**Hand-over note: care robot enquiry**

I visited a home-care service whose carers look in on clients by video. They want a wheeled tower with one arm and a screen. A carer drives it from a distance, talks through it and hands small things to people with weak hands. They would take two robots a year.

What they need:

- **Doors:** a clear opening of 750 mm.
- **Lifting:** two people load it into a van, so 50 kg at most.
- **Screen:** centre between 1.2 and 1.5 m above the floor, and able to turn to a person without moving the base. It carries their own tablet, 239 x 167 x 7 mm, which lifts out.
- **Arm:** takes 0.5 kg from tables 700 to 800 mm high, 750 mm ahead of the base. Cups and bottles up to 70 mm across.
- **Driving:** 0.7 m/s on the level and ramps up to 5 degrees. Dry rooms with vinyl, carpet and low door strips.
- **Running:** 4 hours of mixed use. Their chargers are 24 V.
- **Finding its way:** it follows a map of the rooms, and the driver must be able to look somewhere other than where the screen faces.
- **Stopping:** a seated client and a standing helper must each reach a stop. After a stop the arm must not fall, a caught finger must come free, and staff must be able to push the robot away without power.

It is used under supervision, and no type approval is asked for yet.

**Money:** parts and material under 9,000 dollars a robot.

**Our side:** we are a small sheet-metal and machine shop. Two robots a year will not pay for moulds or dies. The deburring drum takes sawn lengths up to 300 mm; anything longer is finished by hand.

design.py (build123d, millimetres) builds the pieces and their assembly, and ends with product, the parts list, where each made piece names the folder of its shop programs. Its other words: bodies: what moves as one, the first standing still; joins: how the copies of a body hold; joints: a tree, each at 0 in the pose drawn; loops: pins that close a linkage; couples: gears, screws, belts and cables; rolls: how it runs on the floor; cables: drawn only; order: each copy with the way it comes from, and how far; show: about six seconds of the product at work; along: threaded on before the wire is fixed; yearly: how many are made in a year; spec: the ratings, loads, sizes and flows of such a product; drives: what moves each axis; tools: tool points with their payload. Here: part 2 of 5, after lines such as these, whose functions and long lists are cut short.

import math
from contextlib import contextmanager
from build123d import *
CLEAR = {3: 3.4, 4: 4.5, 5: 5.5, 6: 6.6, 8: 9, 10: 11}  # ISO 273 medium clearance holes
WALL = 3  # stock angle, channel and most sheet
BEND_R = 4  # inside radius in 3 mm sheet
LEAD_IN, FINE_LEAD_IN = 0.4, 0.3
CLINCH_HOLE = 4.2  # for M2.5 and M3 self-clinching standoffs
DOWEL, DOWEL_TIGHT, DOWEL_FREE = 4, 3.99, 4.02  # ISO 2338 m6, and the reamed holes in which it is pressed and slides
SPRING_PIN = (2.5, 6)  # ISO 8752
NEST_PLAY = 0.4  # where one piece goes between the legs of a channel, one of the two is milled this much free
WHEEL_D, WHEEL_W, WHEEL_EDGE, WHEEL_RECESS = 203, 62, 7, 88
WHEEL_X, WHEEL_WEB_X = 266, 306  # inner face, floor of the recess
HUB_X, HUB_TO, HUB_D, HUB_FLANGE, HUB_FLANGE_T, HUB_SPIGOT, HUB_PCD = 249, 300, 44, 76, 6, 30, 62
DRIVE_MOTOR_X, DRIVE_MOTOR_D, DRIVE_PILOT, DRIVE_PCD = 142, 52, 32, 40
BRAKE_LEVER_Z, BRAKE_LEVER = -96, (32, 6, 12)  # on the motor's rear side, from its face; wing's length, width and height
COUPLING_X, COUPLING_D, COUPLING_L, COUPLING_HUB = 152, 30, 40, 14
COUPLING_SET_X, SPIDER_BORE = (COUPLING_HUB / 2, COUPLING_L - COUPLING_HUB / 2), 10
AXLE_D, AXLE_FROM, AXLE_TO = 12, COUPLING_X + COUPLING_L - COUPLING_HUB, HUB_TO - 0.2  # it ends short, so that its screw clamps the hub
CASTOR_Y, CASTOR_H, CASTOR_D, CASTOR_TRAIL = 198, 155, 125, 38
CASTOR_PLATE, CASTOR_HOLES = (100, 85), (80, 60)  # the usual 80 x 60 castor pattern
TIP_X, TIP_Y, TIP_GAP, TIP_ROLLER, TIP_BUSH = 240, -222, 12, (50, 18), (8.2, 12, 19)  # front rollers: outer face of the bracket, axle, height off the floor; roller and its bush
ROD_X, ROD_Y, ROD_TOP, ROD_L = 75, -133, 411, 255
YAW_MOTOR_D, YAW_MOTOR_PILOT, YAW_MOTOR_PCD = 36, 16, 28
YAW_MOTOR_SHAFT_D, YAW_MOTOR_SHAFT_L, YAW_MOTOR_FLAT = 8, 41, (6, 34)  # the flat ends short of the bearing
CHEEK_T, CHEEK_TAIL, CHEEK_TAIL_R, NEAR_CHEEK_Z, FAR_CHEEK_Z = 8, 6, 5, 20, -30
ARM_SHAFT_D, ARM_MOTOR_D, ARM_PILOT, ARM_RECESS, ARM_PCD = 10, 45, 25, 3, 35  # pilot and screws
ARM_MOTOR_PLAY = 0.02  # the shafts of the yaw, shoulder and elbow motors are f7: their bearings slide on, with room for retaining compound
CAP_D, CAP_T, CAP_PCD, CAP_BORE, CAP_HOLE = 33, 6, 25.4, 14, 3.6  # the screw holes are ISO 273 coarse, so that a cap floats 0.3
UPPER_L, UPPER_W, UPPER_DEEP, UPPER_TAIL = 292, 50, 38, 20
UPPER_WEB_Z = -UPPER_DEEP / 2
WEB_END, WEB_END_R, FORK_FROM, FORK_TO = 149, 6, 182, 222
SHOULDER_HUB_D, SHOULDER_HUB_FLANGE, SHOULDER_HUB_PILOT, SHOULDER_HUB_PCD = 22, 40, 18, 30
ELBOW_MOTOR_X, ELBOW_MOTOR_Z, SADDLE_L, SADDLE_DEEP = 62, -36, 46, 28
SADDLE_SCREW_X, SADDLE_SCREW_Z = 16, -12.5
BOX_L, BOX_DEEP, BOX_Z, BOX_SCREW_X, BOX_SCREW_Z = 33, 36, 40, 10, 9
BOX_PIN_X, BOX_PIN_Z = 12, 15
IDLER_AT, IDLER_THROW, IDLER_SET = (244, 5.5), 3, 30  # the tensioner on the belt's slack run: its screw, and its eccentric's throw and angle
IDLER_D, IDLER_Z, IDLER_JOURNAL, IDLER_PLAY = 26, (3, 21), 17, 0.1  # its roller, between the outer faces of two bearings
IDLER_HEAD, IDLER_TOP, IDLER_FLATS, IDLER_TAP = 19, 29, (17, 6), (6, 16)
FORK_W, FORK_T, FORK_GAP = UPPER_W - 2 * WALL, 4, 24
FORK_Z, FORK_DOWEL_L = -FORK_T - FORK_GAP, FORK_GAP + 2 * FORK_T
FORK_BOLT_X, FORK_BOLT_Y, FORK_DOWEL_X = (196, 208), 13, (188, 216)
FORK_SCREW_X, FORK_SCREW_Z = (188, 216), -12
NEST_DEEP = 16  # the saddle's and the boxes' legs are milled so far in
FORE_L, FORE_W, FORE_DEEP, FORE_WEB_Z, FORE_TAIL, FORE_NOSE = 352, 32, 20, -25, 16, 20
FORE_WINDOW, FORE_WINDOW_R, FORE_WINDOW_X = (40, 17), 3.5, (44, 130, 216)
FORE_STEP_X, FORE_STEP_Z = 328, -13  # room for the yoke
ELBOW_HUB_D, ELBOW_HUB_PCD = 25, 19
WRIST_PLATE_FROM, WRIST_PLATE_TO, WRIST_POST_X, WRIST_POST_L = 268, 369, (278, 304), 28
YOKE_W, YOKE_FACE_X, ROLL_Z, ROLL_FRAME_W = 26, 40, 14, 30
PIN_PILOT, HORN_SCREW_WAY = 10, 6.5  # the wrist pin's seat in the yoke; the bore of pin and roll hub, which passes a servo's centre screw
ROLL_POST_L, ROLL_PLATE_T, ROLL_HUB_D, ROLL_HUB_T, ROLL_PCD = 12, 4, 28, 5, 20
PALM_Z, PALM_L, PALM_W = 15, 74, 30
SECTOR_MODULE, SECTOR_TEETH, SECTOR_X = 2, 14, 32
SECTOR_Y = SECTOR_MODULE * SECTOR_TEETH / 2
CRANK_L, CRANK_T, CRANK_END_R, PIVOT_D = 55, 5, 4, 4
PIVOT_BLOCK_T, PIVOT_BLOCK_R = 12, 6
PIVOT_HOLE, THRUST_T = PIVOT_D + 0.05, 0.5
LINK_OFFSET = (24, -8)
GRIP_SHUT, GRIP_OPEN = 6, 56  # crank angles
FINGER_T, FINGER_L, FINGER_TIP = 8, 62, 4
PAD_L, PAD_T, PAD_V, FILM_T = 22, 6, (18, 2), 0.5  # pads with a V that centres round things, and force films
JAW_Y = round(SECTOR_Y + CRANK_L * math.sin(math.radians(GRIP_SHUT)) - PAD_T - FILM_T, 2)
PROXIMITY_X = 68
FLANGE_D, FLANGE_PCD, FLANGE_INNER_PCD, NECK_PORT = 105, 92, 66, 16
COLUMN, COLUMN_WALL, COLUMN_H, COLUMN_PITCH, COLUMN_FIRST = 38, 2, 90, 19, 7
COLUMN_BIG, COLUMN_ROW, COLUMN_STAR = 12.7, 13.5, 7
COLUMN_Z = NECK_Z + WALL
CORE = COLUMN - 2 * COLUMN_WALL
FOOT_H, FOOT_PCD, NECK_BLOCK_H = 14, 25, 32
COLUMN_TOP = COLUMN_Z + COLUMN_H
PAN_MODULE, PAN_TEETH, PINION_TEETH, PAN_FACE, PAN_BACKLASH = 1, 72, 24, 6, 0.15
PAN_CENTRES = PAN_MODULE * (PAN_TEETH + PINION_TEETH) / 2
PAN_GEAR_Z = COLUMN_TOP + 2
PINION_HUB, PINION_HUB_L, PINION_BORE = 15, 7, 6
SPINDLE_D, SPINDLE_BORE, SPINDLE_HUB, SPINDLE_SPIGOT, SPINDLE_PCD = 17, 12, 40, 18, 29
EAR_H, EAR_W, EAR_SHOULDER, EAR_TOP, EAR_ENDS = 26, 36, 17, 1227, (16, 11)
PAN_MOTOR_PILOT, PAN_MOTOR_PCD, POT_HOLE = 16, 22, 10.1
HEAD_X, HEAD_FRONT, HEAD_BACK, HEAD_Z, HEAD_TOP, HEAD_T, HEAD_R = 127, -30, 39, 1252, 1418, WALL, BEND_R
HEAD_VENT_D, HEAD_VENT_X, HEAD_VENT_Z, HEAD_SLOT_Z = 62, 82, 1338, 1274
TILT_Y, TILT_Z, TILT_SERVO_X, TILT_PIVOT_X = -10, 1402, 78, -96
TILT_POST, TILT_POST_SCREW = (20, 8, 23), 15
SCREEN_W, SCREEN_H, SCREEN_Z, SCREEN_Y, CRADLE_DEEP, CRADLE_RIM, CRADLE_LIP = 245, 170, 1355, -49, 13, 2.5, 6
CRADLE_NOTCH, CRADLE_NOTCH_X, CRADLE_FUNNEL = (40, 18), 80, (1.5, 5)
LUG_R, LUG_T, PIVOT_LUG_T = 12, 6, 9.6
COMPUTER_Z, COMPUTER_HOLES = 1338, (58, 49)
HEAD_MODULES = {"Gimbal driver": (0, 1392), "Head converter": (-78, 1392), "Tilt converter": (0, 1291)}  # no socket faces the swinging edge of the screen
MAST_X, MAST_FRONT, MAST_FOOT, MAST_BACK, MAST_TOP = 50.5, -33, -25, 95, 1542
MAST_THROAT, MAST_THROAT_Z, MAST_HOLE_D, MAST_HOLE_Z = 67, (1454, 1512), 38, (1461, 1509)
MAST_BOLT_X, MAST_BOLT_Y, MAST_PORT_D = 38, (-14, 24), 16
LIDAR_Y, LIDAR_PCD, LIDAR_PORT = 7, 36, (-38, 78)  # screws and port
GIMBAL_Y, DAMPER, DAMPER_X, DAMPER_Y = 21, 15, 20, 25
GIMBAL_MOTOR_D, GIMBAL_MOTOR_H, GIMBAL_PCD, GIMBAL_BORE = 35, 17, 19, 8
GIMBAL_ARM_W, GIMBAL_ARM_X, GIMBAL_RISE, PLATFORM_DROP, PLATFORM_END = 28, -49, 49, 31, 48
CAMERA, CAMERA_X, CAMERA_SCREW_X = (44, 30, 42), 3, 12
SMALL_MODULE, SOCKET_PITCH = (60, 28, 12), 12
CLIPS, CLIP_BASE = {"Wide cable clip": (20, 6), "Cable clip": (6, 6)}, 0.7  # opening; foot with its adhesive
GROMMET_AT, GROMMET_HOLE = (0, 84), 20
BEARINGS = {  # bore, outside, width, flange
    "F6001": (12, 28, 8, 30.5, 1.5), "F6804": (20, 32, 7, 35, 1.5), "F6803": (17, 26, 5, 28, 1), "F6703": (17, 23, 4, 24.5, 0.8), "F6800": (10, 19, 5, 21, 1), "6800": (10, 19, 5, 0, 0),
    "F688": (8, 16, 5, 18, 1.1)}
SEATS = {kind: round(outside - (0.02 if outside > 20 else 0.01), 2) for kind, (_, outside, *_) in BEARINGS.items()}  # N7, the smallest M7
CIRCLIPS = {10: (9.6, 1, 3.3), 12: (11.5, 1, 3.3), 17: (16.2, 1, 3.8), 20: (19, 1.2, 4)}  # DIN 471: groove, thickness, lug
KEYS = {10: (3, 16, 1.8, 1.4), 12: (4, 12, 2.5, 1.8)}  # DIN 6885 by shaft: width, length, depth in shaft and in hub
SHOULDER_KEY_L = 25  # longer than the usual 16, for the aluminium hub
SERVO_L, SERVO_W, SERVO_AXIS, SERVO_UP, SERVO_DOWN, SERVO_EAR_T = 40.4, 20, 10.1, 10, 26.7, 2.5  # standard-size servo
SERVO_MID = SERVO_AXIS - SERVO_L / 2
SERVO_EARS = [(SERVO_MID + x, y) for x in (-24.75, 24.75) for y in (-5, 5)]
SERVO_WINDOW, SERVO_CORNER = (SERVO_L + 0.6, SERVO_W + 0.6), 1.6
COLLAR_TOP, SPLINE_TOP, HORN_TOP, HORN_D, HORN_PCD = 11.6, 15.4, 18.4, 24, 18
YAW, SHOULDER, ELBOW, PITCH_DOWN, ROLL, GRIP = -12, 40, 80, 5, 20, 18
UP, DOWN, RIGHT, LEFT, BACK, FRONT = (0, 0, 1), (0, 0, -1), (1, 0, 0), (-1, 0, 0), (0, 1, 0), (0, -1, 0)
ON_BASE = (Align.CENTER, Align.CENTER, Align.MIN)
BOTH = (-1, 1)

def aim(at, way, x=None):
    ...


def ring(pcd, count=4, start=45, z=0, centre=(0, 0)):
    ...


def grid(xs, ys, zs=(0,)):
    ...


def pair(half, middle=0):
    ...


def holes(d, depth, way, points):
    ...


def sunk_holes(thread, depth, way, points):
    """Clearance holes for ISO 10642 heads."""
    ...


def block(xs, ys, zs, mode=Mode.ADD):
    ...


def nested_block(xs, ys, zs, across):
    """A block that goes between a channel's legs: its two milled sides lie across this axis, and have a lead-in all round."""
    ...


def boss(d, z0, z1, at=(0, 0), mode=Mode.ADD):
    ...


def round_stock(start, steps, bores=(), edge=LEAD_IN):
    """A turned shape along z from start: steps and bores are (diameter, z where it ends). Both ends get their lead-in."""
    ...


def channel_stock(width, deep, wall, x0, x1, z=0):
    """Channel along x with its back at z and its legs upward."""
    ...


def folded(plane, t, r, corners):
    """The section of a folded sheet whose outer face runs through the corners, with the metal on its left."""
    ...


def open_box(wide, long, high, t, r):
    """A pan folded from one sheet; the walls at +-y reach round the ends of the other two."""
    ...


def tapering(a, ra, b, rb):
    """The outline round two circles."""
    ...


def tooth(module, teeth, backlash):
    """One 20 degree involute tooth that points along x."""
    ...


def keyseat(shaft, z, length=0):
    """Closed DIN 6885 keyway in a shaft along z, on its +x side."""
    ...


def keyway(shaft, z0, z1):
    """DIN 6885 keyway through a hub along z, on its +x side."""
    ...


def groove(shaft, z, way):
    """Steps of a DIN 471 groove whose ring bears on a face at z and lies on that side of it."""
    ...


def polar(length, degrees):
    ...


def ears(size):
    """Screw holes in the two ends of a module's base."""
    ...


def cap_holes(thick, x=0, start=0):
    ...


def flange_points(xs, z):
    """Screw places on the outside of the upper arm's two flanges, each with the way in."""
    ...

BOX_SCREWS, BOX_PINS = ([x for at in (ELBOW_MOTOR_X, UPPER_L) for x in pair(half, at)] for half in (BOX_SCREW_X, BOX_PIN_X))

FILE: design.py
def make_upper_arm():
    end = UPPER_L + BOX_L / 2
    with BuildPart() as arm:
        add(channel_stock(UPPER_W, UPPER_DEEP, WALL, -UPPER_TAIL, end, UPPER_WEB_Z))
        with BuildSketch(Plane.XY.offset(UPPER_WEB_Z)):  # the web ends above the fork
            with Locations((WEB_END, 0)):
                RectangleRounded(end, FORK_W, WEB_END_R, align=(Align.MIN, Align.CENTER))
        extrude(amount=WALL, mode=Mode.SUBTRACT)
        block((FORK_TO, end), pair(UPPER_W), (UPPER_WEB_Z, 0), Mode.SUBTRACT)  # the flanges narrow to let the forearm by
        holes(SHOULDER_HUB_PILOT, WALL, UP, [(0, 0, UPPER_WEB_Z)])
        holes(CLEAR[4], WALL, UP, ring(SHOULDER_HUB_PCD, z=UPPER_WEB_Z))
        holes(CAP_BORE, WALL, UP, [(ELBOW_MOTOR_X, 0, UPPER_WEB_Z)])  # the elbow motor's shaft passes freely
        for d, xs, z in ((3, pair(SADDLE_SCREW_X, ELBOW_MOTOR_X), SADDLE_SCREW_Z), (3, BOX_SCREWS, BOX_SCREW_Z), (SPRING_PIN[0], BOX_PINS, BOX_PIN_Z), (CLEAR[4], FORK_SCREW_X, FORK_SCREW_Z)):
            for points, way in flange_points(xs, z):
                holes(d, WALL, way, points)
        holes(CLEAR[5], WALL, BACK, [(0, -UPPER_W / 2, 0)])  # the key reaches the hub's set screw here
    return arm.part


STRADDLE_W = UPPER_W + 2 * WALL  # channel that sits over the upper arm's flanges


def straddle(length, deep):
    with BuildPart() as channel:
        add(channel_stock(STRADDLE_W, deep, WALL, *pair(length / 2)))
        block(pair(length), pair((UPPER_W + NEST_PLAY) / 2), (deep - NEST_DEEP, deep), Mode.SUBTRACT)
        chamfer(channel.edges().filter_by(Axis.X).group_by(Axis.Z)[-1].sort_by(Axis.Y)[1:3], LEAD_IN)
    return channel.part


def make_motor_saddle():
    with BuildPart() as saddle:
        add(straddle(SADDLE_L, SADDLE_DEEP))
        holes(CLEAR[3], STRADDLE_W, BACK, grid(pair(SADDLE_SCREW_X), [-STRADDLE_W / 2], [SADDLE_SCREW_Z - ELBOW_MOTOR_Z]))
        holes(ARM_PILOT, WALL, UP, [(0, 0, 0)])  # the gearhead's pilot
        holes(CLEAR[4], WALL, UP, ring(ARM_PCD))
    return saddle.part


def make_box_bracket():
    """Four spring pins lead the belt's pull into the upper arm; its screws only hold it on."""
    with BuildPart() as bracket:
        add(straddle(BOX_L, BOX_DEEP))
        for d, x, z in ((CLEAR[3], BOX_SCREW_X, BOX_SCREW_Z), (SPRING_PIN[0], BOX_PIN_X, BOX_PIN_Z)):
            holes(d, STRADDLE_W, BACK, grid(pair(x), [-STRADDLE_W / 2], [BOX_Z - z]))
        cap_holes(WALL, start=SHOULDER)
    return bracket.part


FORK_POINTS, FORK_DOWELS = grid(FORK_BOLT_X, pair(FORK_BOLT_Y)), grid(FORK_DOWEL_X, [0])


def make_fork_block():
    """Its two ledges seat on the back of the upper arm's flanges, and square the fork to them."""
    half, ledge = (FORK_W - NEST_PLAY) / 2, UPPER_WEB_Z - FORK_Z
    with BuildPart() as spacer:
        block((FORK_FROM, FORK_TO), pair(half), (ledge, FORK_GAP))
        chamfer(spacer.edges().filter_by(Axis.X).group_by(Axis.Z)[-1], LEAD_IN)
        block((FORK_FROM, FORK_TO), pair(UPPER_W / 2), (0, ledge))
        holes(CLEAR[4], FORK_GAP, UP, FORK_POINTS)
        holes(DOWEL_TIGHT, FORK_GAP, UP, FORK_DOWELS)
        for side in BOTH:
            holes(4, 12, (0, -side, 0), grid(FORK_SCREW_X, [side * half], [FORK_SCREW_Z - FORK_Z]))
    return spacer.part


def make_fork_plate():
    with BuildPart() as plate:
        with BuildSketch():
            with Locations((FORK_FROM, 0)):
                Rectangle(UPPER_L - FORK_FROM, FORK_W - 0.6, align=(Align.MIN, Align.CENTER))
            with Locations((UPPER_L, 0)):
                Circle(FORK_W / 2 - 0.3)
                Circle(SEATS["F6800"] / 2, mode=Mode.SUBTRACT)  # M7 seat
        extrude(amount=FORK_T)
        holes(CLEAR[4], FORK_T, UP, FORK_POINTS)
        holes(DOWEL_FREE, FORK_T, UP, FORK_DOWELS)
        holes(CLEAR[IDLER_TAP[0]], FORK_T, UP, [(*IDLER_AT, 0)])  # the tensioner's screw; in the outer plate, its driver
    return plate.part


def make_idler_eccentric():
    """Origin: the end that is screwed to the inner fork plate. A spanner turns it about that screw."""
    across, high = IDLER_FLATS
    with BuildPart() as pin:
        add(round_stock(0, [(IDLER_JOURNAL, IDLER_Z[1] + IDLER_PLAY), (IDLER_HEAD, IDLER_TOP)]))
        for side in BOTH:
            block((side * across / 2, side * IDLER_HEAD), pair(IDLER_HEAD), (IDLER_TOP - high, IDLER_TOP), Mode.SUBTRACT)
        holes(*IDLER_TAP, UP, [(-IDLER_THROW, 0, 0)])
    return pin.part


ROLLER_Z = (IDLER_Z[0] + BEARINGS["F6703"][4], IDLER_Z[1] - BEARINGS["F6703"][4])


def make_idler_roller():
    return round_stock(ROLLER_Z[0], [(IDLER_D, ROLLER_Z[1])], [(SEATS["F6703"], ROLLER_Z[1])], FINE_LEAD_IN)  # N7 seat for two F6703


ELBOW_CLIP_Z = FORK_Z - FORK_T - BEARINGS["F6800"][4]
ELBOW_HUB_FROM, ELBOW_HUB_TO = FORE_WEB_Z + WALL, -FORK_T - 1
ELBOW_KEYS = (ELBOW_HUB_FROM + 8.5, 21)


def make_elbow_shaft():
    with BuildPart() as shaft:
        add(round_stock(ELBOW_CLIP_Z - 3, [*groove(ARM_SHAFT_D, ELBOW_CLIP_Z, -1), (ARM_SHAFT_D, BOX_Z - 1)]))
        for z in ELBOW_KEYS:
            keyseat(ARM_SHAFT_D, z)
    return shaft.part


def make_elbow_hub():
    with BuildPart() as hub:
        add(round_stock(ELBOW_HUB_FROM, [(ELBOW_HUB_D, ELBOW_HUB_TO)], [(ARM_SHAFT_D, ELBOW_HUB_TO)]))
        keyway(ARM_SHAFT_D, ELBOW_HUB_FROM, ELBOW_HUB_TO)
        holes(3, 10, UP, ring(ELBOW_HUB_PCD, z=ELBOW_HUB_FROM))
    return hub.part


def servo_seat(thick, ear_hole, at):
    """Window and ear holes for a standard-size servo whose output stands on at."""
    with BuildSketch(Plane(at)) as seat:
        with Locations((SERVO_MID, 0)):
            RectangleRounded(*SERVO_WINDOW, SERVO_CORNER)
        with Locations(*SERVO_EARS):
            Circle(ear_hole / 2)
    extrude(seat.sketch, amount=thick, mode=Mode.SUBTRACT)


def make_forearm():
    end = FORE_L + FORE_NOSE
    with BuildPart() as arm:
        add(channel_stock(FORE_W, FORE_DEEP, WALL, -FORE_TAIL, end, FORE_WEB_Z))
        block((FORE_STEP_X, end), pair(FORE_W), (FORE_STEP_Z, 0), Mode.SUBTRACT)
        with BuildSketch(Plane.XY.offset(FORE_WEB_Z)):
            with Locations(*[(x, 0) for x in FORE_WINDOW_X]):
                RectangleRounded(*FORE_WINDOW, FORE_WINDOW_R)
        extrude(amount=WALL, mode=Mode.SUBTRACT)
        servo_seat(WALL, 3, Pos(FORE_L, 0, FORE_WEB_Z))
        holes(ARM_SHAFT_D, WALL, UP, [(0, 0, FORE_WEB_Z)])
        holes(CLEAR[3], WALL, UP, ring(ELBOW_HUB_PCD, z=FORE_WEB_Z) + grid(WRIST_POST_X, [0], [FORE_WEB_Z]))
    return arm.part


WRIST_PLATE_Z = FORE_WEB_Z + WALL + WRIST_POST_L
PITCH_SERVO_Z = FORE_WEB_Z - SERVO_EAR_T
YOKE_Z = PITCH_SERVO_Z + HORN_TOP


def make_wrist_plate():
    with BuildPart() as plate:
        block((WRIST_PLATE_FROM, WRIST_PLATE_TO), pair(CAP_D / 2), (0, WALL))
        fillet(plate.edges().filter_by(Axis.Z), 2)
        cap_holes(WALL, FORE_L)
        sunk_holes(3, WALL, DOWN, grid(WRIST_POST_X, [0], [WALL]))
    return plate.part


def servo_frame():
    """The outline of a plate round a servo's ears, with the output on the origin."""
    with BuildSketch() as outline:
        with Locations((SERVO_MID, 0)):
            RectangleRounded(58, ROLL_FRAME_W, 4)
    return outline.sketch


ROLL_SEAT = aim((YOKE_FACE_X - WALL, 0, ROLL_Z), RIGHT, FRONT)


def make_wrist_yoke():
    with BuildPart() as yoke:
        extrude(folded(Plane.XZ, WALL, BEND_R, [(0, YOKE_Z), (YOKE_FACE_X, YOKE_Z), (YOKE_FACE_X, ROLL_Z)]), amount=YOKE_W / 2, both=True)
        boss(YOKE_W, YOKE_Z, YOKE_Z + WALL)
        extrude(ROLL_SEAT * servo_frame(), amount=WALL)
        servo_seat(WALL, CLEAR[3], ROLL_SEAT)
        holes(CLEAR[3], WALL, UP, ring(HORN_PCD, z=YOKE_Z))
        holes(PIN_PILOT, WALL, UP, [(0, 0, YOKE_Z)])  # locates the wrist pin
    return yoke.part


def make_wrist_pin():
    """It is hollow, so that the finished wrist is screwed to the pitch servo through it."""
    face, seat, end = YOKE_Z + WALL, WRIST_PLATE_Z - CAP_T, WRIST_PLATE_Z + 2
    with BuildPart() as pin:
        add(round_stock(face - 2, [(PIN_PILOT - 0.05, face), (HORN_D + 1, face + 3), (12, seat), (ARM_SHAFT_D, end)], [(HORN_SCREW_WAY, end)]))
        holes(CLEAR[3], 3, UP, ring(HORN_PCD, z=face))
    return pin.part


def make_roll_plate():
    with BuildPart() as plate:
        extrude(servo_frame(), amount=ROLL_PLATE_T)
        holes(SEATS["F6800"], ROLL_PLATE_T, UP, [(0, 0, 0)])  # M7 seat
        holes(CLEAR[3], ROLL_PLATE_T, UP, [(x, y, 0) for x, y in SERVO_EARS])
    return plate.part


# ---------------------------------------------------------------- gripper

LINK_X, LINK_Y = SECTOR_X + LINK_OFFSET[0], SECTOR_Y + LINK_OFFSET[1]
PIVOTS = [Vector(SECTOR_X, -SECTOR_Y), Vector(LINK_X, -LINK_Y), Vector(LINK_X, LINK_Y)]  # idler crank and the two links
PIVOT_BLOCK_SCREWS = [a + (b - a) * share for a, b, share in ((*PIVOTS[:2], 1 / 4), (*PIVOTS[:2], 2 / 3), (*PIVOTS[1:], 1 / 2))]
GRIP_SEAT = aim((SECTOR_X, SECTOR_Y, PALM_Z + WALL), DOWN, FRONT)
CRANK_SCREWS = ring(HORN_PCD, start=-30)[:3]


def make_palm():
    top = PALM_Z + WALL
    with BuildPart() as palm:
        extrude(folded(Plane.XZ, WALL, BEND_R, [(PALM_L, top), (0, top), (0, 0)]), amount=PALM_W / 2, both=True)
        with BuildSketch(Plane.YZ):
            Circle(PALM_W / 2)
            Rectangle(PALM_W, PALM_W, align=(Align.CENTER, Align.MIN), mode=Mode.SUBTRACT)
        extrude(amount=WALL)
        with BuildSketch(Plane.XY.offset(PALM_Z)):  # the wing that carries the servo
            with Locations((SECTOR_X + 1, SECTOR_Y + 2)):
                RectangleRounded(ROLL_FRAME_W, 76, 4)
        extrude(amount=WALL)
        servo_seat(WALL, 3, GRIP_SEAT)
        sunk_holes(3, WALL, DOWN, [p + Vector(0, 0, top) for p in PIVOT_BLOCK_SCREWS])
        holes(3, WALL, UP, grid([PROXIMITY_X], pair(9), [PALM_Z]))
        holes(CLEAR[3], WALL, RIGHT, [(0, y, z) for y, z, _ in ring(ROLL_PCD)])
        holes(7, WALL, RIGHT, [(0, 0, 0)])  # the hub's screw is reached here
    return palm.part


def make_pivot_block():
    """The three fixed pivots stand in this one piece, so that their opposed forces meet in it and not in the palm."""
    with BuildPart() as carrier:
        with BuildSketch() as outline:
            for a, b in zip(PIVOTS, PIVOTS[1:]):
                add(tapering(a, PIVOT_BLOCK_R, b, PIVOT_BLOCK_R))
            fillet(outline.vertices().sort_by_distance((LINK_X - PIVOT_BLOCK_R, 0))[0], PIVOT_BLOCK_R / 2)
        extrude(amount=PIVOT_BLOCK_T)
        holes(3, PIVOT_BLOCK_T, UP, PIVOTS + PIVOT_BLOCK_SCREWS)
    return carrier.part


def sector_crank(teeth):
    """A crank along x with teeth on the side that faces its mate."""
    step, middle = 360 / SECTOR_TEETH, -90 - (GRIP_SHUT + GRIP_OPEN) / 2
    with BuildPart() as crank:
        with BuildSketch():
            Circle(SECTOR_Y - 1.25 * SECTOR_MODULE)
            add(tapering((0, 0), 6, (CRANK_L, 0), CRANK_END_R))
            with Locations(polar(3, middle + 180)):
                Circle(SECTOR_Y)
            for k in teeth:
                add(tooth(SECTOR_MODULE, SECTOR_TEETH, 0.12), rotation=middle + k * step)
        extrude(amount=CRANK_T)
        holes(PIVOT_HOLE, CRANK_T, UP, [(CRANK_L, 0, 0)])
    return crank.part


def make_drive_crank():
    with BuildPart() as crank:
        add(sector_crank((-2, -1, 0, 1, 2)))
        holes(CLEAR[3], CRANK_T, UP, CRANK_SCREWS)
        holes(7, CRANK_T, UP, [(0, 0, 0)])  # the horn's screw is reached here
    return crank.part


def make_idler_crank():
    with BuildPart() as crank:
        add(sector_crank((-1.5, -0.5, 0.5, 1.5)))
        holes(PIVOT_HOLE, CRANK_T, UP, [(0, 0, 0)])
    return crank.part


def make_finger_link():
    with BuildPart() as link:
        with BuildSketch():
            SlotCenterPoint((CRANK_L / 2, 0), (0, 0), 2 * CRANK_END_R)
        extrude(amount=CRANK_T)
        holes(PIVOT_HOLE, CRANK_T, UP, [(0, 0, 0), (CRANK_L, 0, 0)])
    return link.part


def make_finger():
    """Origin: the pivot on the crank."""
    heel, (knuckle_x, knuckle_y) = FINGER_L - PAD_L - 2, LINK_OFFSET
    with BuildPart() as finger:
        with BuildSketch():
            add(tapering((0, 0), 4.5, LINK_OFFSET, 4.5))
            Polygon((knuckle_x - 2, knuckle_y - 3), (heel, -JAW_Y), (FINGER_L, -JAW_Y), (FINGER_L, FINGER_TIP - JAW_Y), (knuckle_x + 1, knuckle_y + 4), align=None)
        extrude(amount=FINGER_T / 2, both=True)
        holes(3, FINGER_T, UP, [(0, 0, -FINGER_T / 2), (*LINK_OFFSET, -FINGER_T / 2)])
    return finger.part


def make_grip_pad():
    half, (wide, deep) = PAD_L / 2, PAD_V
    with BuildPart() as pad:
        with BuildSketch(Plane.XZ):
            Polygon((-half, 0), (half, 0), (half, PAD_T), (wide / 2, PAD_T), (0, PAD_T - deep), (-wide / 2, PAD_T), (-half, PAD_T), align=None)
        extrude(amount=FINGER_T / 2, both=True)
    return pad.part


# ---------------------------------------------------------------- neck

COLUMN_ROWS = [COLUMN_FIRST + k * COLUMN_PITCH for k in range(5)]
CORE_X = (CORE - NEST_PLAY) / 2


def make_neck_flange():
    with BuildPart() as flange:
        with BuildSketch():
            Circle(FLANGE_D / 2)
            Circle(NECK_PORT / 2, mode=Mode.SUBTRACT)
        extrude(amount=WALL)
        holes(CLEAR[4], WALL, UP, ring(FLANGE_PCD, 8) + ring(FLANGE_INNER_PCD, 8, 22.5) + ring(FOOT_PCD, start=0))
    return flange.part


def make_neck_column():
    middles = [x + COLUMN_PITCH / 2 for x in COLUMN_ROWS[:-1]]
    small = [(x, u) for x in COLUMN_ROWS for u in pair(COLUMN_ROW)] + [(x, u) for middle in middles for x in pair(COLUMN_STAR, middle) for u in pair(COLUMN_STAR)]
    with BuildPart() as column:
        add(channel_stock(COLUMN, COLUMN, COLUMN_WALL, 0, COLUMN_H, -COLUMN / 2))
        for d, places in ((COLUMN_BIG, [(x, 0) for x in middles]), (CLEAR[3], small)):
            holes(d, COLUMN_WALL, UP, [(x, u, -COLUMN / 2) for x, u in places])
            holes(d, COLUMN, BACK, [(x, -COLUMN / 2, u) for x, u in places])
    return column.part


def make_neck_foot():
    with BuildPart() as foot:
        add(nested_block(pair(CORE_X), pair(CORE / 2), (0, FOOT_H), Axis.X))
        holes(NECK_PORT, FOOT_H, UP, [(0, 0, 0)])
        holes(4, FOOT_H, UP, ring(FOOT_PCD, start=0))
        for side in BOTH:
            holes(3, 9, (-side, 0, 0), grid([side * CORE_X], pair(COLUMN_ROW), [COLUMN_FIRST]))
    return foot.part


def make_neck_block():
    """Origin: its top, flush with the column's."""
    with BuildPart() as housing:
        add(nested_block(pair(CORE_X), pair(CORE / 2), (-NECK_BLOCK_H, 0), Axis.X))
        holes(SEATS["F6803"], NECK_BLOCK_H, DOWN, [(0, 0, 0)])  # N7 seat for two F6803
        chamfer(housing.edges().filter_by(GeomType.CIRCLE), FINE_LEAD_IN)
        for side in BOTH:
            holes(3, 8, (-side, 0, 0), grid([side * CORE_X], pair(COLUMN_ROW), [COLUMN_ROWS[-2] - COLUMN_H]))
        holes(3, 8, BACK, grid(pair(COLUMN_ROW), [-CORE / 2], [COLUMN_ROWS[-1] - COLUMN_H]))
    return housing.part


EAR_REACH = PAN_CENTRES - COLUMN / 2


def neck_ear(end):
    with BuildPart() as ear:
        extrude(folded(Plane.YZ, WALL, BEND_R, [(0, EAR_H), (0, 0), (EAR_SHOULDER, 0)]), amount=EAR_W / 2, both=True)
        with BuildSketch():
            with Locations((0, EAR_REACH)):
                Circle(end)
            Polygon((EAR_W / 2, EAR_SHOULDER), (end, EAR_REACH), (-end, EAR_REACH), (-EAR_W / 2, EAR_SHOULDER), align=None)
        extrude(amount=WALL)
        holes(CLEAR[3], WALL, BACK, grid(pair(COLUMN_ROW), [0], [EAR_TOP - COLUMN_Z - COLUMN_ROWS[-2]]))
    return ear.part


def make_pan_motor_ear():
    with BuildPart() as ear:
        add(neck_ear(EAR_ENDS[0]))
        holes(PAN_MOTOR_PILOT, WALL, UP, [(0, EAR_REACH, 0)])  # the gearhead's pilot
        holes(CLEAR[3], WALL, UP, ring(PAN_MOTOR_PCD, centre=(0, EAR_REACH)))
    return ear.part


def make_pan_sensor_ear():
    with BuildPart() as ear:
        add(neck_ear(EAR_ENDS[1]))
        holes(POT_HOLE, WALL, UP, [(0, EAR_REACH, 0)])  # the potentiometer's M10 bush
    return ear.part


def gear_gaps(teeth, z):
    """Takes the spaces between the teeth out of a blank."""
    with BuildSketch(Plane.XY.offset(z)) as gaps:
        Circle(PAN_MODULE * (teeth / 2 + 2))
        Circle(PAN_MODULE * (teeth / 2 - 1.25), mode=Mode.SUBTRACT)
        with PolarLocations(0, teeth):
            add(tooth(PAN_MODULE, teeth, PAN_BACKLASH), mode=Mode.SUBTRACT)
    extrude(gaps.sketch, amount=PAN_FACE, mode=Mode.SUBTRACT)


def make_pan_spindle():
    """Origin: the underside of its gear."""
    flange, top = BEARINGS["F6803"][4], HEAD_Z - PAN_GEAR_Z
    seat, clip = COLUMN_TOP + flange - PAN_GEAR_Z, COLUMN_TOP - NECK_BLOCK_H - flange - PAN_GEAR_Z
    steps = [*groove(SPINDLE_D, clip, -1), (SPINDLE_D, seat), (19.5, 0), (PAN_MODULE * (PAN_TEETH + 2), PAN_FACE), (SPINDLE_HUB, top), (SPINDLE_SPIGOT, top + HEAD_T)]
    with BuildPart() as spindle:
        add(round_stock(clip - 3, steps, [(SPINDLE_BORE, top + HEAD_T)]))
        gear_gaps(PAN_TEETH, 0)
        holes(4, 12, DOWN, ring(SPINDLE_PCD, z=top))
    return spindle.part


def make_pan_pinion():
    top = PAN_FACE + PINION_HUB_L
    with BuildPart() as pinion:
        add(round_stock(0, [(PAN_MODULE * (PINION_TEETH + 2), PAN_FACE), (PINION_HUB, top)], [(PINION_BORE, top)], FINE_LEAD_IN))
        gear_gaps(PINION_TEETH, 0)
        holes(3, PINION_HUB / 2, LEFT, [(PINION_HUB / 2, 0, PAN_FACE + PINION_HUB_L / 2)])
    return pinion.part


# ---------------------------------------------------------------- head

HEAD_MID = (HEAD_Z + HEAD_TOP) / 2
HEAD_FRAME = aim((0, HEAD_BACK, HEAD_MID), FRONT, RIGHT)  # the box's back: x right, y up, z forward
MAST_POINTS = grid(pair(MAST_BOLT_X), MAST_BOLT_Y)
DAMPER_POINTS = grid(pair(DAMPER_X), pair(DAMPER_Y, GIMBAL_Y))
MAST_PORT = (0, GIMBAL_Y - 2, 0)
TILT_EAR_Y = sorted({TILT_Y - x for x, _ in SERVO_EARS})
TILT_POST_POINTS = [*[(TILT_SERVO_X - TILT_POST_SCREW, y, 0) for y in TILT_EAR_Y], *grid(pair(5, TILT_PIVOT_X + 20), [TILT_Y])]
COMPUTER_POINTS = grid(pair(COMPUTER_HOLES[0] / 2), pair(COMPUTER_HOLES[1] / 2, COMPUTER_Z - HEAD_MID))

HEAD_MODULE_POINTS = [(x + along, z - HEAD_MID, 0) for x, z in HEAD_MODULES.values() for along in ears(SMALL_MODULE)]


def make_head_box():
    half = (HEAD_TOP - HEAD_Z) / 2

    def wall(y, points):
        return [(px, y, HEAD_BACK - py) for px, py, _ in points]

    with BuildPart() as box:
        add(open_box(2 * HEAD_X, 2 * half, HEAD_BACK - HEAD_FRONT, HEAD_T, HEAD_R))
        with BuildSketch():
            with Locations(*grid(pair(HEAD_VENT_X), [HEAD_VENT_Z - HEAD_MID])):
                Circle(HEAD_VENT_D / 2)
            with Locations(*grid(pair(HEAD_VENT_X), [HEAD_SLOT_Z - HEAD_MID])):
                SlotOverall(HEAD_VENT_D, 18)
        extrude(amount=HEAD_T, mode=Mode.SUBTRACT)
        holes(3, HEAD_T, UP, HEAD_MODULE_POINTS)
        holes(CLINCH_HOLE, HEAD_T, UP, COMPUTER_POINTS)  # self-clinching standoffs
        holes(SPINDLE_SPIGOT + 0.3, HEAD_T, BACK, wall(-half, [(0, 0, 0)]))
        holes(CLEAR[4], HEAD_T, BACK, wall(-half, ring(SPINDLE_PCD)))
        holes(CLEAR[4], HEAD_T, FRONT, wall(half, MAST_POINTS))
        holes(CLEAR[3], HEAD_T, FRONT, wall(half, TILT_POST_POINTS))
        holes(9, HEAD_T, FRONT, wall(half, [p for p in DAMPER_POINTS if p[1] < GIMBAL_Y]))
        holes(MAST_PORT_D, HEAD_T, FRONT, wall(half, [MAST_PORT]))
    return box.part


def make_servo_post():
    """Origin: between the two screws of the servo's ear."""
    long, thick, high = TILT_POST
    top = HEAD_TOP - HEAD_T - TILT_Z
    with BuildPart() as post:
        block((-long, 0), pair(thick / 2), (top - high, top))
        holes(3, 9, LEFT, grid([0], [0], pair(5)))
        holes(3, 10, DOWN, [(-TILT_POST_SCREW, 0, top)])
    return post.part


def make_pivot_post():
    """Origin: on the tilt axis, in the face that the pivot seats on."""
    top = HEAD_TOP - HEAD_T - TILT_Z
    with BuildPart() as post:
        block((0, 30), pair(6), (top - 20, top))
        holes(5, 12, RIGHT, [(0, 0, 0)])
        holes(3, 9, DOWN, grid(pair(5, 20), [0], [top]))
    return post.part


LUG_X = (TILT_SERVO_X + HORN_TOP, TILT_PIVOT_X - 0.2 - PIVOT_LUG_T)


def make_cradle():
    """Origin: on the tilt axis. The tablet slides in from above, behind the lips."""
    front, half = SCREEN_Y - TILT_Y, SCREEN_W / 2
    back, (low, high) = front + CRADLE_DEEP, pair(SCREEN_H / 2, SCREEN_Z - TILT_Z)
    with BuildPart() as cradle:
        block(pair(half), (front, back), (low, high))
        fillet(cradle.edges().filter_by(Axis.Y), 2)
        block(pair(half - CRADLE_RIM), (front + CRADLE_RIM, back - WALL), (low + CRADLE_RIM, high), Mode.SUBTRACT)
        block(pair(half - CRADLE_LIP), (front, front + CRADLE_RIM), (low + CRADLE_LIP, high), Mode.SUBTRACT)
        with BuildSketch(Plane.YZ):  # the slot's mouth is a funnel
            (flare, deep), lips, plate = CRADLE_FUNNEL, front + CRADLE_RIM, back - WALL
            Polygon((lips, high - deep), (plate, high - deep), (plate + flare, high), (lips - flare, high), align=None)
        extrude(amount=half - CRADLE_RIM, both=True, mode=Mode.SUBTRACT)
        with BuildSketch(Plane.XZ.offset(-back)):  # windows in the back, and notches where the tablet is pinched to lift it
            with Locations((0, (low + high) / 2)):
                with GridLocations(86, 66, 2, 2):
                    RectangleRounded(70, 52, 8)
            with Locations(*grid(pair(CRADLE_NOTCH_X), [high])):
                RectangleRounded(CRADLE_NOTCH[0], 2 * CRADLE_NOTCH[1], 8)
        extrude(amount=WALL, mode=Mode.SUBTRACT)
        for x, thick in zip(LUG_X, (LUG_T, PIVOT_LUG_T)):
            with BuildSketch(Plane.YZ.offset(x)):
                add(tapering((0, 0), LUG_R, (back - 1, -1), 1))
                Polygon((back - 1, 0), (back - 1, -60), (back, -60), polar(LUG_R, -30), (0, 0), align=None)
            extrude(amount=thick)
        holes(CLEAR[3], LUG_T, RIGHT, [(LUG_X[0], y, z) for y, z, _ in ring(HORN_PCD)])
        holes(7, LUG_T, RIGHT, [(LUG_X[0], 0, 0)])
        holes(6.3, PIVOT_LUG_T, RIGHT, [(LUG_X[1], 0, 0)])
    return cradle.part


def make_mast():
    """Origin: on the pan axis, in the underside."""
    high = MAST_TOP - HEAD_TOP
    with BuildPart() as mast:
        extrude(folded(Plane.YZ, WALL, BEND_R, [(MAST_FOOT, 0), (MAST_BACK, 0), (MAST_BACK, high), (MAST_FRONT, high)]), amount=MAST_X, both=True)
        holes(MAST_HOLE_D, WALL, FRONT, grid([0], [MAST_BACK], [z - HEAD_TOP for z in MAST_HOLE_Z]))
        holes(CLEAR[4], WALL, UP, MAST_POINTS + DAMPER_POINTS)
        holes(MAST_PORT_D, WALL, UP, [MAST_PORT])
        holes(CLEAR[3], WALL, DOWN, ring(LIDAR_PCD, z=high, centre=(0, LIDAR_Y)))
        holes(GIMBAL_BORE, WALL, DOWN, [(*LIDAR_PORT, high)])  # the lidar's lead
    return mast.part


def make_mast_cheek():
    high, (low, top) = MAST_TOP - HEAD_TOP, [z - HEAD_TOP for z in MAST_THROAT_Z]
    with BuildPart() as side:
        with BuildSketch() as outline:
            Polygon((MAST_FOOT, 0), (MAST_BACK, 0), (MAST_BACK, high), (MAST_FRONT, high), (MAST_FRONT, high - WALL), (MAST_THROAT, top), (MAST_THROAT, low), (MAST_FOOT, WALL), align=None)
            fillet(outline.vertices().group_by(Axis.X)[-2], 6)
        extrude(amount=WALL)
    return side.part


def gimbal_holes(way, at):
    """Screw holes and cable hole for one face of a gimbal motor."""
    holes(CLEAR[3], WALL, way, [(aim(at, way, BACK) * Pos(p)).position for p in ring(GIMBAL_PCD)])
    holes(GIMBAL_BORE, WALL, way, [at])


def make_gimbal_plate():
    with BuildPart() as plate:
        with BuildSketch():
            RectangleRounded(2 * DAMPER_X + DAMPER + 1, 2 * DAMPER_Y + DAMPER + 1, 8)
        extrude(amount=WALL)
        holes(CLEAR[4], WALL, UP, grid(pair(DAMPER_X), pair(DAMPER_Y)))
        gimbal_holes(UP, (0, 0, 0))
    return plate.part


def gimbal_arm(x0, x1, z0, z1):
    """A folded L from x1 along the foot at z0 to the upright at x0, which ends round the tilt axis at z1."""
    with BuildPart() as arm:
        extrude(folded(Plane.XZ, WALL, BEND_R, [(x0, z1), (x0, z0), (x1, z0)]), amount=GIMBAL_ARM_W / 2, both=True)
        boss(GIMBAL_ARM_W, z0, z0 + WALL, (x1, 0))
        with Locations(aim((x0, 0, z1), RIGHT)):
            Cylinder(GIMBAL_ARM_W / 2, WALL, align=ON_BASE)
        gimbal_holes(RIGHT, (x0, 0, z1))
    return arm.part


PLATFORM_X = GIMBAL_ARM_X + WALL + GIMBAL_MOTOR_H


def make_gimbal_yoke():
    with BuildPart() as yoke:
        add(gimbal_arm(GIMBAL_ARM_X, 0, 0, GIMBAL_RISE))
        gimbal_holes(UP, (0, 0, 0))
        with BuildSketch(Plane.YZ.offset(GIMBAL_ARM_X)):
            with Locations((0, GIMBAL_RISE / 2)):
                SlotOverall(20, 10, rotation=90)
        extrude(amount=WALL, mode=Mode.SUBTRACT)
    return yoke.part


def make_camera_platform():
    with BuildPart() as platform:
        add(gimbal_arm(PLATFORM_X, PLATFORM_END - GIMBAL_ARM_W / 2, -PLATFORM_DROP, 0))
        holes(CLEAR[3], WALL, UP, grid(pair(CAMERA_SCREW_X, CAMERA_X), [0], [-PLATFORM_DROP]))
    return platform.part


# ---------------------------------------------------------------- bought parts


def hexagon(across, z0, z1, mode=Mode.ADD):
    with BuildSketch(Plane.XY.offset(z0)) as flats:
        RegularPolygon(across / 2, 6, major_radius=False)
    extrude(flats.sketch, amount=z1 - z0, mode=mode)


def make_button_screw(d, length):
    """ISO 7380."""
    head, high, key = {2.5: (4.7, 1.4, 1.5), 3: (5.7, 1.65, 2), 4: (7.6, 2.2, 2.5), 5: (9.5, 2.75, 3), 6: (10.5, 3.3, 4), 8: (14, 4.4, 5)}[d]
    with BuildPart() as screw:
        with BuildSketch(Plane.XZ):
            with BuildLine():
                Polyline((0.25 * head, high), (0, high), (0, -length), (0.4 * d, -length), (d / 2, 0.1 * d - length), (d / 2, 0), (head / 2, 0), (head / 2, 0.15 * high))
                RadiusArc((head / 2, 0.15 * high), (0.25 * head, high), -0.6 * head)
            make_face()
        revolve(axis=Axis.Z)
        hexagon(key, 0.4 * high, high, Mode.SUBTRACT)
    return screw.part


def make_sunk_screw(d, length):
    """ISO 10642."""
    with BuildPart() as screw:
        boss(d, -length, 0)
        Cone(d / 2, 1.12 * d, 0.62 * d, align=(Align.CENTER, Align.CENTER, Align.MAX))
        hexagon({3: 2, 4: 2.5}[d], -0.4 * d, 0, Mode.SUBTRACT)
    return screw.part


def make_set_screw(d, length):
    """ISO 4026."""
    with BuildPart() as screw:
        add(round_stock(-length, [(d, 0)], edge=0.1 * d))
        hexagon(d / 2, -d / 2, 0, Mode.SUBTRACT)
    return screw.part


def make_shoulder_screw(d, length, thread, thread_l):
    """ISO 7379."""
    with BuildPart() as screw:
        add(round_stock(-thread_l, [(thread, 0), (d, length), (1.5 * d + 1, length + 0.75 * d)], edge=0.3))
        hexagon(d / 2, length + 0.35 * d, length + d, Mode.SUBTRACT)
    return screw.part


def make_nut(d, across, high, collar=0):
    """ISO 4032 and 4035; with a collar, ISO 10511."""
    with BuildPart() as nut:
        hexagon(across, 0, high)
        if collar:
            boss(0.9 * across, high, collar)
        holes(d, 2 * high, UP, [(0, 0, 0)])
    return nut.part


def make_sleeve(bore, outside, length):
    with BuildPart() as sleeve:
        boss(outside, 0, length)
        holes(bore, length, UP, [(0, 0, 0)])
    return sleeve.part


def make_standoff(length):
    return make_nut(3, 5.5, length)


def make_dowel(length):
    """ISO 2338."""
    return round_stock(0, [(DOWEL, length)])


def make_spring_pin():
    """ISO 8752, as fitted; its slot lies in the line of the load."""
    d, length = SPRING_PIN
    with BuildPart() as pin:
        add(round_stock(-length, [(d, 0)], [(0.6 * d, 0)], 0.2))
        block((0, d), pair(0.15), (-length, 0), Mode.SUBTRACT)
    return pin.part


def make_rod():
    return round_stock(-ROD_L, [(10, 0)], edge=0.6)


def make_inner_ring(kind):
    bore, outside, width, _, _ = BEARINGS[kind]
    return round_stock(0, [(bore + 0.32 * (outside - bore), width)], [(bore, width)], 0.2)


def make_outer_ring(kind):
    bore, outside, width, flange_d, flange = BEARINGS[kind]
    steps = [(outside, width - flange), (flange_d, width)] if flange else [(outside, width)]
    return round_stock(0, steps, [(bore + 0.32 * (outside - bore) + 0.5, width)], 0.2)


def make_circlip(shaft):
    bottom, thick, lug = CIRCLIPS[shaft]
    with BuildPart() as clip:
        with BuildSketch():
            Circle(bottom / 2 + 1.8)
            with Locations((0, -bottom / 2 - lug / 2 + 0.8)):
                RectangleRounded(9, lug + 1, 1.2)
            Circle(bottom / 2, mode=Mode.SUBTRACT)
            Rectangle(2.4, shaft, align=(Align.CENTER, Align.MAX), mode=Mode.SUBTRACT)
            with Locations(*grid(pair(2.9), [-bottom / 2 - lug / 2 + 0.5])):
                Circle(0.75, mode=Mode.SUBTRACT)
        extrude(amount=thick)
    return clip.part


def make_key(shaft, length=0):
    width, usual, _, _ = KEYS[shaft]
    with BuildPart() as key:
        with BuildSketch():
            SlotOverall(length or usual, width)
        extrude(amount=width)
    return key.part


def make_grommet():
    with BuildPart() as grommet:
        add(round_stock(-WALL - 2, [(GROMMET_HOLE + 1.4, -WALL), (GROMMET_HOLE, 0), (25, 2)], [(15, 2)], 0))
        chamfer(grommet.faces().sort_by(Axis.Z)[0].outer_wire().edges(), 1.2)  # the lip's lead-in
        fillet(grommet.faces().sort_by(Axis.Z)[-1].edges(), 1)
    return grommet.part


def make_bush(hole, bore, length):
    """A rubber cable bush, 0.4 larger than its hole; its flange lies on z = 0."""
    return round_stock(-length, [(hole + 0.4, 0), (hole + 3, 1)], [(bore, 1)], 0.2)


def make_clip(wide, high):
    """Its foot is stuck on at z = 0, and the cables run along x under its tongue."""
    with BuildPart() as clip:
        block(pair(7), pair(wide / 2 + 1.2), (0, CLIP_BASE))
        block(pair(4), pair(wide / 2 + 1.2), (0, CLIP_BASE + high + 1.2))
        block(pair(4), pair(wide / 2), (CLIP_BASE, CLIP_BASE + high), Mode.SUBTRACT)
        block(pair(4), (0, wide), (CLIP_BASE, CLIP_BASE + 2), Mode.SUBTRACT)
    return clip.part


def make_buffer(d, high, thread):
    """Rubber between two steel plates, each tapped one diameter deep."""
    with BuildPart() as buffer:  # drawn as one piece
        add(round_stock(0, [(d, 2), (d - 1, high - 2), (d, high)], edge=0))
        holes(thread, thread, UP, [(0, 0, 0)])
        holes(thread, thread, DOWN, [(0, 0, high)])
    return buffer.part


WHEEL_TAPS = (6, 14, UP, ring(HUB_PCD, z=WHEEL_WEB_X))


def make_wheel():
    with BuildPart() as wheel:
        boss(WHEEL_D, WHEEL_X, WHEEL_X + WHEEL_W)
        fillet(wheel.edges().filter_by(GeomType.CIRCLE), WHEEL_EDGE)
        boss(WHEEL_RECESS, WHEEL_X, WHEEL_WEB_X, mode=Mode.SUBTRACT)
        boss(HUB_SPIGOT, WHEEL_WEB_X, WHEEL_WEB_X + 4, mode=Mode.SUBTRACT)
        holes(*WHEEL_TAPS)
    return wheel.part


def make_castor_plate():
    with BuildPart() as plate:
        with BuildSketch():
            RectangleRounded(*CASTOR_PLATE, 7.5)
            with GridLocations(*CASTOR_HOLES, 2, 2):
                Circle(CLEAR[8] / 2, mode=Mode.SUBTRACT)
        extrude(amount=-3)
        add(round_stock(-20, [(17, -17.2), (12, -8), (58, -3)], edge=0))  # upper race and king pin
    return plate.part


CASTOR_AXLE = (0, CASTOR_TRAIL, CASTOR_D / 2 - CASTOR_H)


def make_castor_fork():
    with BuildPart() as fork:
        extrude(folded(Plane.XZ, 3, 4.5, [(25, -CASTOR_H), (25, -14), (-25, -14), (-25, -CASTOR_H)]), amount=CASTOR_D, both=True)
        with BuildSketch(Plane.YZ):
            add(tapering((0, -14), 32, CASTOR_AXLE[1:], 13))
        extrude(amount=30, both=True, mode=Mode.INTERSECT)
        boss(64, -14, -8.2)  # lower race
        holes(12.2, 10, UP, [(0, 0, -18)])
        with Locations(aim(CASTOR_AXLE, RIGHT)):
            Cylinder(5, 60)
    return fork.part


def make_castor_wheel():
    with BuildPart() as wheel:
        Cylinder(CASTOR_D / 2, 37)
        fillet(wheel.edges().filter_by(GeomType.CIRCLE), 6)
        for side in BOTH:
            holes(84, 11, (0, 0, -side), [(0, 0, side * 18.5)])
        Cylinder(11, 43.6)
        Cylinder(5.1, 44, mode=Mode.SUBTRACT)
    return wheel.part


def make_front_roller():
    """Origin: the end of its bush that is clamped to the bracket."""
    (d, wide), (_, bush, long) = TIP_ROLLER, TIP_BUSH
    start = (long - wide) / 2
    return round_stock(start, [(d, start + wide)], [(bush + 0.2, start + wide)], 1)


def gearmotor(steps, pilot, shaft, taps):
    """The face lies on z = 0 and the shaft points to +z; steps run from the tail to the face."""
    with BuildPart() as case:
        add(round_stock(steps[0], [*steps[1:], (pilot, 2.5)]))
        holes(shaft + 0.2, 8.5, DOWN, [(0, 0, 2.5)])
        holes(*taps)
    return case.part


def motor_shaft(d, length, key_z=None, key_l=0, flat=(), play=0):
    with BuildPart() as shaft:
        add(round_stock(-6, [(d - play, length)]))
        if key_z:
            keyseat(d, key_z, key_l)
        if flat:
            block((d / 2 - 0.5, d), pair(d), flat, Mode.SUBTRACT)
    return shaft.part


DRIVE_MOTOR_TAPS = (5, 10, DOWN, ring(DRIVE_PCD))
ARM_MOTOR_TAPS = (4, 9, DOWN, ring(ARM_PCD))
YAW_MOTOR_TAPS = (4, 8, DOWN, ring(YAW_MOTOR_PCD))
PAN_MOTOR_TAPS = (3, 5, DOWN, ring(PAN_MOTOR_PCD))
DRIVE_MOTOR_L, ARM_CAP_Z, YAW_MOTOR_L, PAN_MOTOR_L = 126, -96, 96, 66
SHOULDER_KEY_Z = -2
BRAKE_LEVER_SEAT = aim((0, DRIVE_MOTOR_D / 2, BRAKE_LEVER_Z), BACK, UP)


def make_drive_motor():
    d = DRIVE_MOTOR_D
    with BuildPart() as motor:
        add(gearmotor([-DRIVE_MOTOR_L, (d, -47), (d - 2, -46), (d, -40), (d - 4, -39), (d - 2, -13), (d - 3, -12), (d - 2, 0)], DRIVE_PILOT, AXLE_D, DRIVE_MOTOR_TAPS))
        boss(16, -DRIVE_MOTOR_L - 4, -DRIVE_MOTOR_L)
        holes(7, 2, UP, [(0, 0, -DRIVE_MOTOR_L - 4)])
        holes(4, 3, UP, ring(40, 6, 0, -DRIVE_MOTOR_L))
        holes(2.5, 3, UP, ring(25, 6, 30, -DRIVE_MOTOR_L))
        holes(8.2, 8, FRONT, [BRAKE_LEVER_SEAT.position])
    return motor.part


def make_brake_lever():
    """A quarter turn lifts the brake and stays there, so that the robot can be pushed without power."""
    long, wide, high = BRAKE_LEVER
    with BuildPart() as lever:
        boss(8, -8, 1)
        boss(14, 1, 4)
        with BuildSketch(Plane.XY.offset(1)):
            SlotOverall(long, wide)
        extrude(amount=high)
    return lever.part


def make_drive_motor_shaft():
    return motor_shaft(AXLE_D, COUPLING_X + COUPLING_HUB - DRIVE_MOTOR_X, COUPLING_X + COUPLING_SET_X[0] - DRIVE_MOTOR_X)


COUPLING_TAPS = (4, COUPLING_D / 2 - AXLE_D / 2, LEFT, grid([COUPLING_D / 2], [0], COUPLING_SET_X))


def make_coupling():
    """Each shaft ends with its hub, clear of the spider."""
    d, (near, far) = COUPLING_D, (COUPLING_HUB, COUPLING_L - COUPLING_HUB)
    with BuildPart() as coupling:  # two hubs and a rubber spider, drawn as one piece
        add(round_stock(0, [(d, near), (d - 3, near + 1.5), (d, far - 1.5), (d - 3, far), (d, COUPLING_L)], [(AXLE_D, near), (SPIDER_BORE, far), (AXLE_D, COUPLING_L)]))
        with Locations((0, 0, COUPLING_L / 2)):  # the spider shows between the jaws
            with PolarLocations(COUPLING_D / 2, 6):
                Box(3, 4, 10, mode=Mode.SUBTRACT)
        keyway(AXLE_D, 0, near)
        keyway(AXLE_D, far, COUPLING_L)
        holes(*COUPLING_TAPS)
    return coupling.part


def arm_motor(face_z):
    d = ARM_MOTOR_D
    return gearmotor([ARM_CAP_Z - face_z, (d - 1, -6), (d - 3, -5), (d, 0)], ARM_PILOT, ARM_SHAFT_D, ARM_MOTOR_TAPS)


def make_shoulder_motor():
    return arm_motor(FAR_CHEEK_Z)


def make_elbow_motor():
    return arm_motor(ELBOW_MOTOR_Z)


def make_shoulder_motor_shaft():
    return motor_shaft(ARM_SHAFT_D, NEAR_CHEEK_Z + CHEEK_T - 1 - FAR_CHEEK_Z, SHOULDER_KEY_Z - FAR_CHEEK_Z, SHOULDER_KEY_L, play=ARM_MOTOR_PLAY)


def make_elbow_motor_shaft():
    return motor_shaft(ARM_SHAFT_D, BOX_Z - 1 - ELBOW_MOTOR_Z, ELBOW_KEYS[1] - ELBOW_MOTOR_Z, play=ARM_MOTOR_PLAY)


SHOULDER_LEAD_L, SHOULDER_PLUG_L = 52, 16
SHOULDER_LEAD = aim((-8, -17, -116), (-13, -21, 49))


def make_shoulder_encoder():
    """Brake and encoder under one cap, with a short lead."""
    with BuildPart() as cap:
        boss(ARM_MOTOR_D - 1, ARM_CAP_Z - 32, ARM_CAP_Z)
        fillet(cap.edges().group_by(Axis.Z)[0], 3)
        with Locations(SHOULDER_LEAD):
            Cylinder(2.2, SHOULDER_LEAD_L, align=ON_BASE)
    return cap.part


def make_shoulder_plug():
    with BuildPart() as plug:
        block(pair(4.5), pair(7), (0, SHOULDER_PLUG_L))
        block((-6, 0), pair(2), (4, 12))  # latch
    return plug.part


def make_elbow_brake():
    return round_stock(-12, [(ARM_MOTOR_D, 0)])


def make_elbow_encoder():
    with BuildPart() as cap:
        boss(ARM_MOTOR_D, -14, 0)
        fillet(cap.edges().group_by(Axis.Z)[0], 3)
        block((18, 37), pair(11), (-13, 0))  # the plug's hood
        block((27, 35), pair(6), (-6, 0), Mode.SUBTRACT)  # keyed socket, which opens between the two motors
    return cap.part


def make_yaw_motor():
    return gearmotor([-YAW_MOTOR_L, (32, -84), (35, -44), (YAW_MOTOR_D, 0)], YAW_MOTOR_PILOT, YAW_MOTOR_SHAFT_D, YAW_MOTOR_TAPS)


def make_yaw_motor_shaft():
    return motor_shaft(YAW_MOTOR_SHAFT_D, YAW_MOTOR_SHAFT_L, flat=YAW_MOTOR_FLAT, play=ARM_MOTOR_PLAY)


def make_pan_motor():
    return gearmotor([-PAN_MOTOR_L, (25, -53), (26, -52), (27, -22), (26, -20), (28, -10), (27, -9), (28, 0)], PAN_MOTOR_PILOT, PINION_BORE, PAN_MOTOR_TAPS)


def make_pan_motor_shaft():
    return motor_shaft(PINION_BORE, 24, flat=(12, 24))


def make_pan_sensor():
    with BuildPart() as pot:
        add(round_stock(-16, [(22, 0), (10, 9)]))
        holes(PINION_BORE + 0.2, 15, DOWN, [(0, 0, 9)])
        block((9, 14), pair(1.5), (-14, -3))  # terminals
    return pot.part


BELTS = {5: (0.57, 1.17, 2.06, 3), 3: (0.38, 0.82, 1.17, 1.8)}  # by pitch: land inside and back outside the pitch line, tooth height and width
PULLEY_HUB_L, PULLEY_FLANGE, PULLEY_FACE, BELT_W = 8, 1.5, 17, 15


def pulley_taps(hub, bore):
    """Two set screws at a right angle."""
    return [(4, (hub - bore) / 2 + 1, way, [Vector(0, 0, PULLEY_HUB_L / 2) - Vector(way) * hub / 2]) for way in (LEFT, FRONT)]


def make_pulley(pitch, teeth, bore, hub, flanged=True):
    land, _, high, wide = BELTS[pitch]
    outside = pitch * teeth / math.pi - 2 * land
    rim, low = round(outside + 4.5), PULLEY_HUB_L + PULLEY_FLANGE
    top = low + PULLEY_FACE + PULLEY_FLANGE
    steps = [(rim, low), (outside, low + PULLEY_FACE), (rim, top)] if flanged else [(outside, top)]
    with BuildPart() as pulley:
        add(round_stock(0, [(hub, PULLEY_HUB_L), *steps], [(bore, top)], 0.3))
        with BuildSketch(Plane.XY.offset(low + PULLEY_FACE / 2)):
            with PolarLocations(outside / 2, teeth):
                SlotOverall(2 * high + 0.6, wide + 0.3)
        extrude(amount=PULLEY_FACE / 2 + (0 if flanged else PULLEY_FLANGE), both=True, mode=Mode.SUBTRACT)
        if bore in KEYS:
            keyway(bore, 0, top)
        for tap in pulley_taps(hub, bore):
            holes(*tap)
    return pulley.part


def belt_layout(pitch, teeth, centres):
    r1, r2 = (n * pitch / (2 * math.pi) for n in teeth)
    lean = math.asin((r1 - r2) / centres)
    return r1, r2, lean, centres * math.cos(lean)


def belt_phase(pitch, teeth, centres, turn):
    """With the first pulley turned so: where the belt's first tooth lies, and how the second pulley stands."""
    r1, r2, lean, run = belt_layout(pitch, teeth, centres)
    first = (math.pi / 2 - lean - math.radians(turn)) * r1 % pitch
    return first, math.degrees(math.pi / 2 - lean - (first - run) % pitch / r2)


def make_belt(count, pitch, teeth, centres, turn, idlers=()):
    """In place, clockwise round a pulley on the origin and one on the x axis; idlers (x, y, diameter) press on the back of its second run."""
    land, back, high, wide = BELTS[pitch]
    r1, r2, *_ = belt_layout(pitch, teeth, centres)
    wheels = [(0, 0, r1), (centres, 0, r2), *[(x, y, -d / 2 - back) for x, y, d in idlers]]
    spans = list(zip(wheels, wheels[1:] + wheels[:1]))
    outward = [math.atan2(b[1] - a[1], b[0] - a[0]) + math.acos((a[2] - b[2]) / math.dist(a[:2], b[:2])) for a, b in spans]
    legs = []  # runs and arcs of the pitch line in turn: the length, and at each end the wheel with the outward angle
    for (a, b), out, onward in zip(spans, outward, outward[1:] + outward[:1]):
        wrap = (out - onward) % math.copysign(math.tau, b[2])
        legs += [(math.sqrt(math.dist(a[:2], b[:2]) ** 2 - (a[2] - b[2]) ** 2), (*a, out), (*b, out)), (b[2] * wrap, (*b, out), (*b, out - wrap))]
    length = sum(leg[0] for leg in legs)

    def on(leg, share, h):
        x, y, r, angle = (u + (v - u) * share for u, v in zip(*leg[1:]))
        return x + (r + h) * math.cos(angle), y + (r + h) * math.sin(angle)

    def point(s, h):
        s %= length
        for leg in legs:
            if s <= leg[0]:
                return on(leg, s / leg[0], h)
            s -= leg[0]

    first = belt_phase(pitch, teeth, centres, turn)[0]
    shape = ((-wide / 2, -land), (-wide / 4, -land - high), (wide / 4, -land - high), (wide / 2, -land))
    with BuildPart() as belt:
        with BuildSketch():
            with BuildLine():
                for run, arc in zip(legs[::2], legs[1::2]):
                    Line(on(run, 0, back), on(run, 1, back))
                    ThreePointArc(*[on(arc, share, back) for share in (0, 0.5, 1)])
            make_face()
            Polygon(*[point(first + k * length / count + u, h) for k in range(count) for u, h in shape][::-1], align=None, mode=Mode.SUBTRACT)
        extrude(amount=BELT_W / 2, both=True)
    return belt.part


def make_servo_case(down):
    """The ears' underside lies on z = 0 and the output stands on the z axis."""
    with BuildPart() as case:
        block(pair(SERVO_L / 2, SERVO_MID), pair(SERVO_W / 2), (-down, SERVO_UP))
        fillet(case.edges().filter_by(Axis.Z), SERVO_CORNER)
        with BuildSketch():
            with Locations((SERVO_MID, 0)):
                RectangleRounded(54.5, SERVO_W, SERVO_CORNER)
            with Locations(*SERVO_EARS):
                Circle(CLEAR[3] / 2, mode=Mode.SUBTRACT)
        extrude(amount=SERVO_EAR_T)
        boss(13, SERVO_UP, COLLAR_TOP)
        boss(10, SERVO_UP, COLLAR_TOP, (-8, 0))
        holes(6.1, 4, DOWN, [(0, 0, COLLAR_TOP)])
    return case.part


HORN_TAPS = (3, 3, DOWN, ring(HORN_PCD, z=HORN_TOP))
SPLINE_TAPS = (3, 7, DOWN, [(0, 0, SPLINE_TOP)])


def spline(z0, z1, mode):
    """The servo's 25-tooth spline."""
    with BuildSketch(Plane.XY.offset(z0)) as teeth:
        Polygon(*[polar((2.95, 2.7)[k % 2], 7.2 * k) for k in range(50)], align=None)
    extrude(teeth.sketch, amount=z1 - z0, mode=mode)


def make_servo_spline():
    with BuildPart() as output:
        boss(5.9, COLLAR_TOP - 4, COLLAR_TOP + 0.5)
        spline(COLLAR_TOP + 0.5, SPLINE_TOP, Mode.ADD)
        holes(*SPLINE_TAPS)
    return output.part


def make_servo_horn():
    with BuildPart() as horn:
        add(round_stock(COLLAR_TOP + 0.5, [(9, SPLINE_TOP), (HORN_D, HORN_TOP)], [(CLEAR[3], HORN_TOP - 1), (6, HORN_TOP)], 0))
        spline(COLLAR_TOP, SPLINE_TOP, Mode.SUBTRACT)
        holes(*HORN_TAPS)
    return horn.part
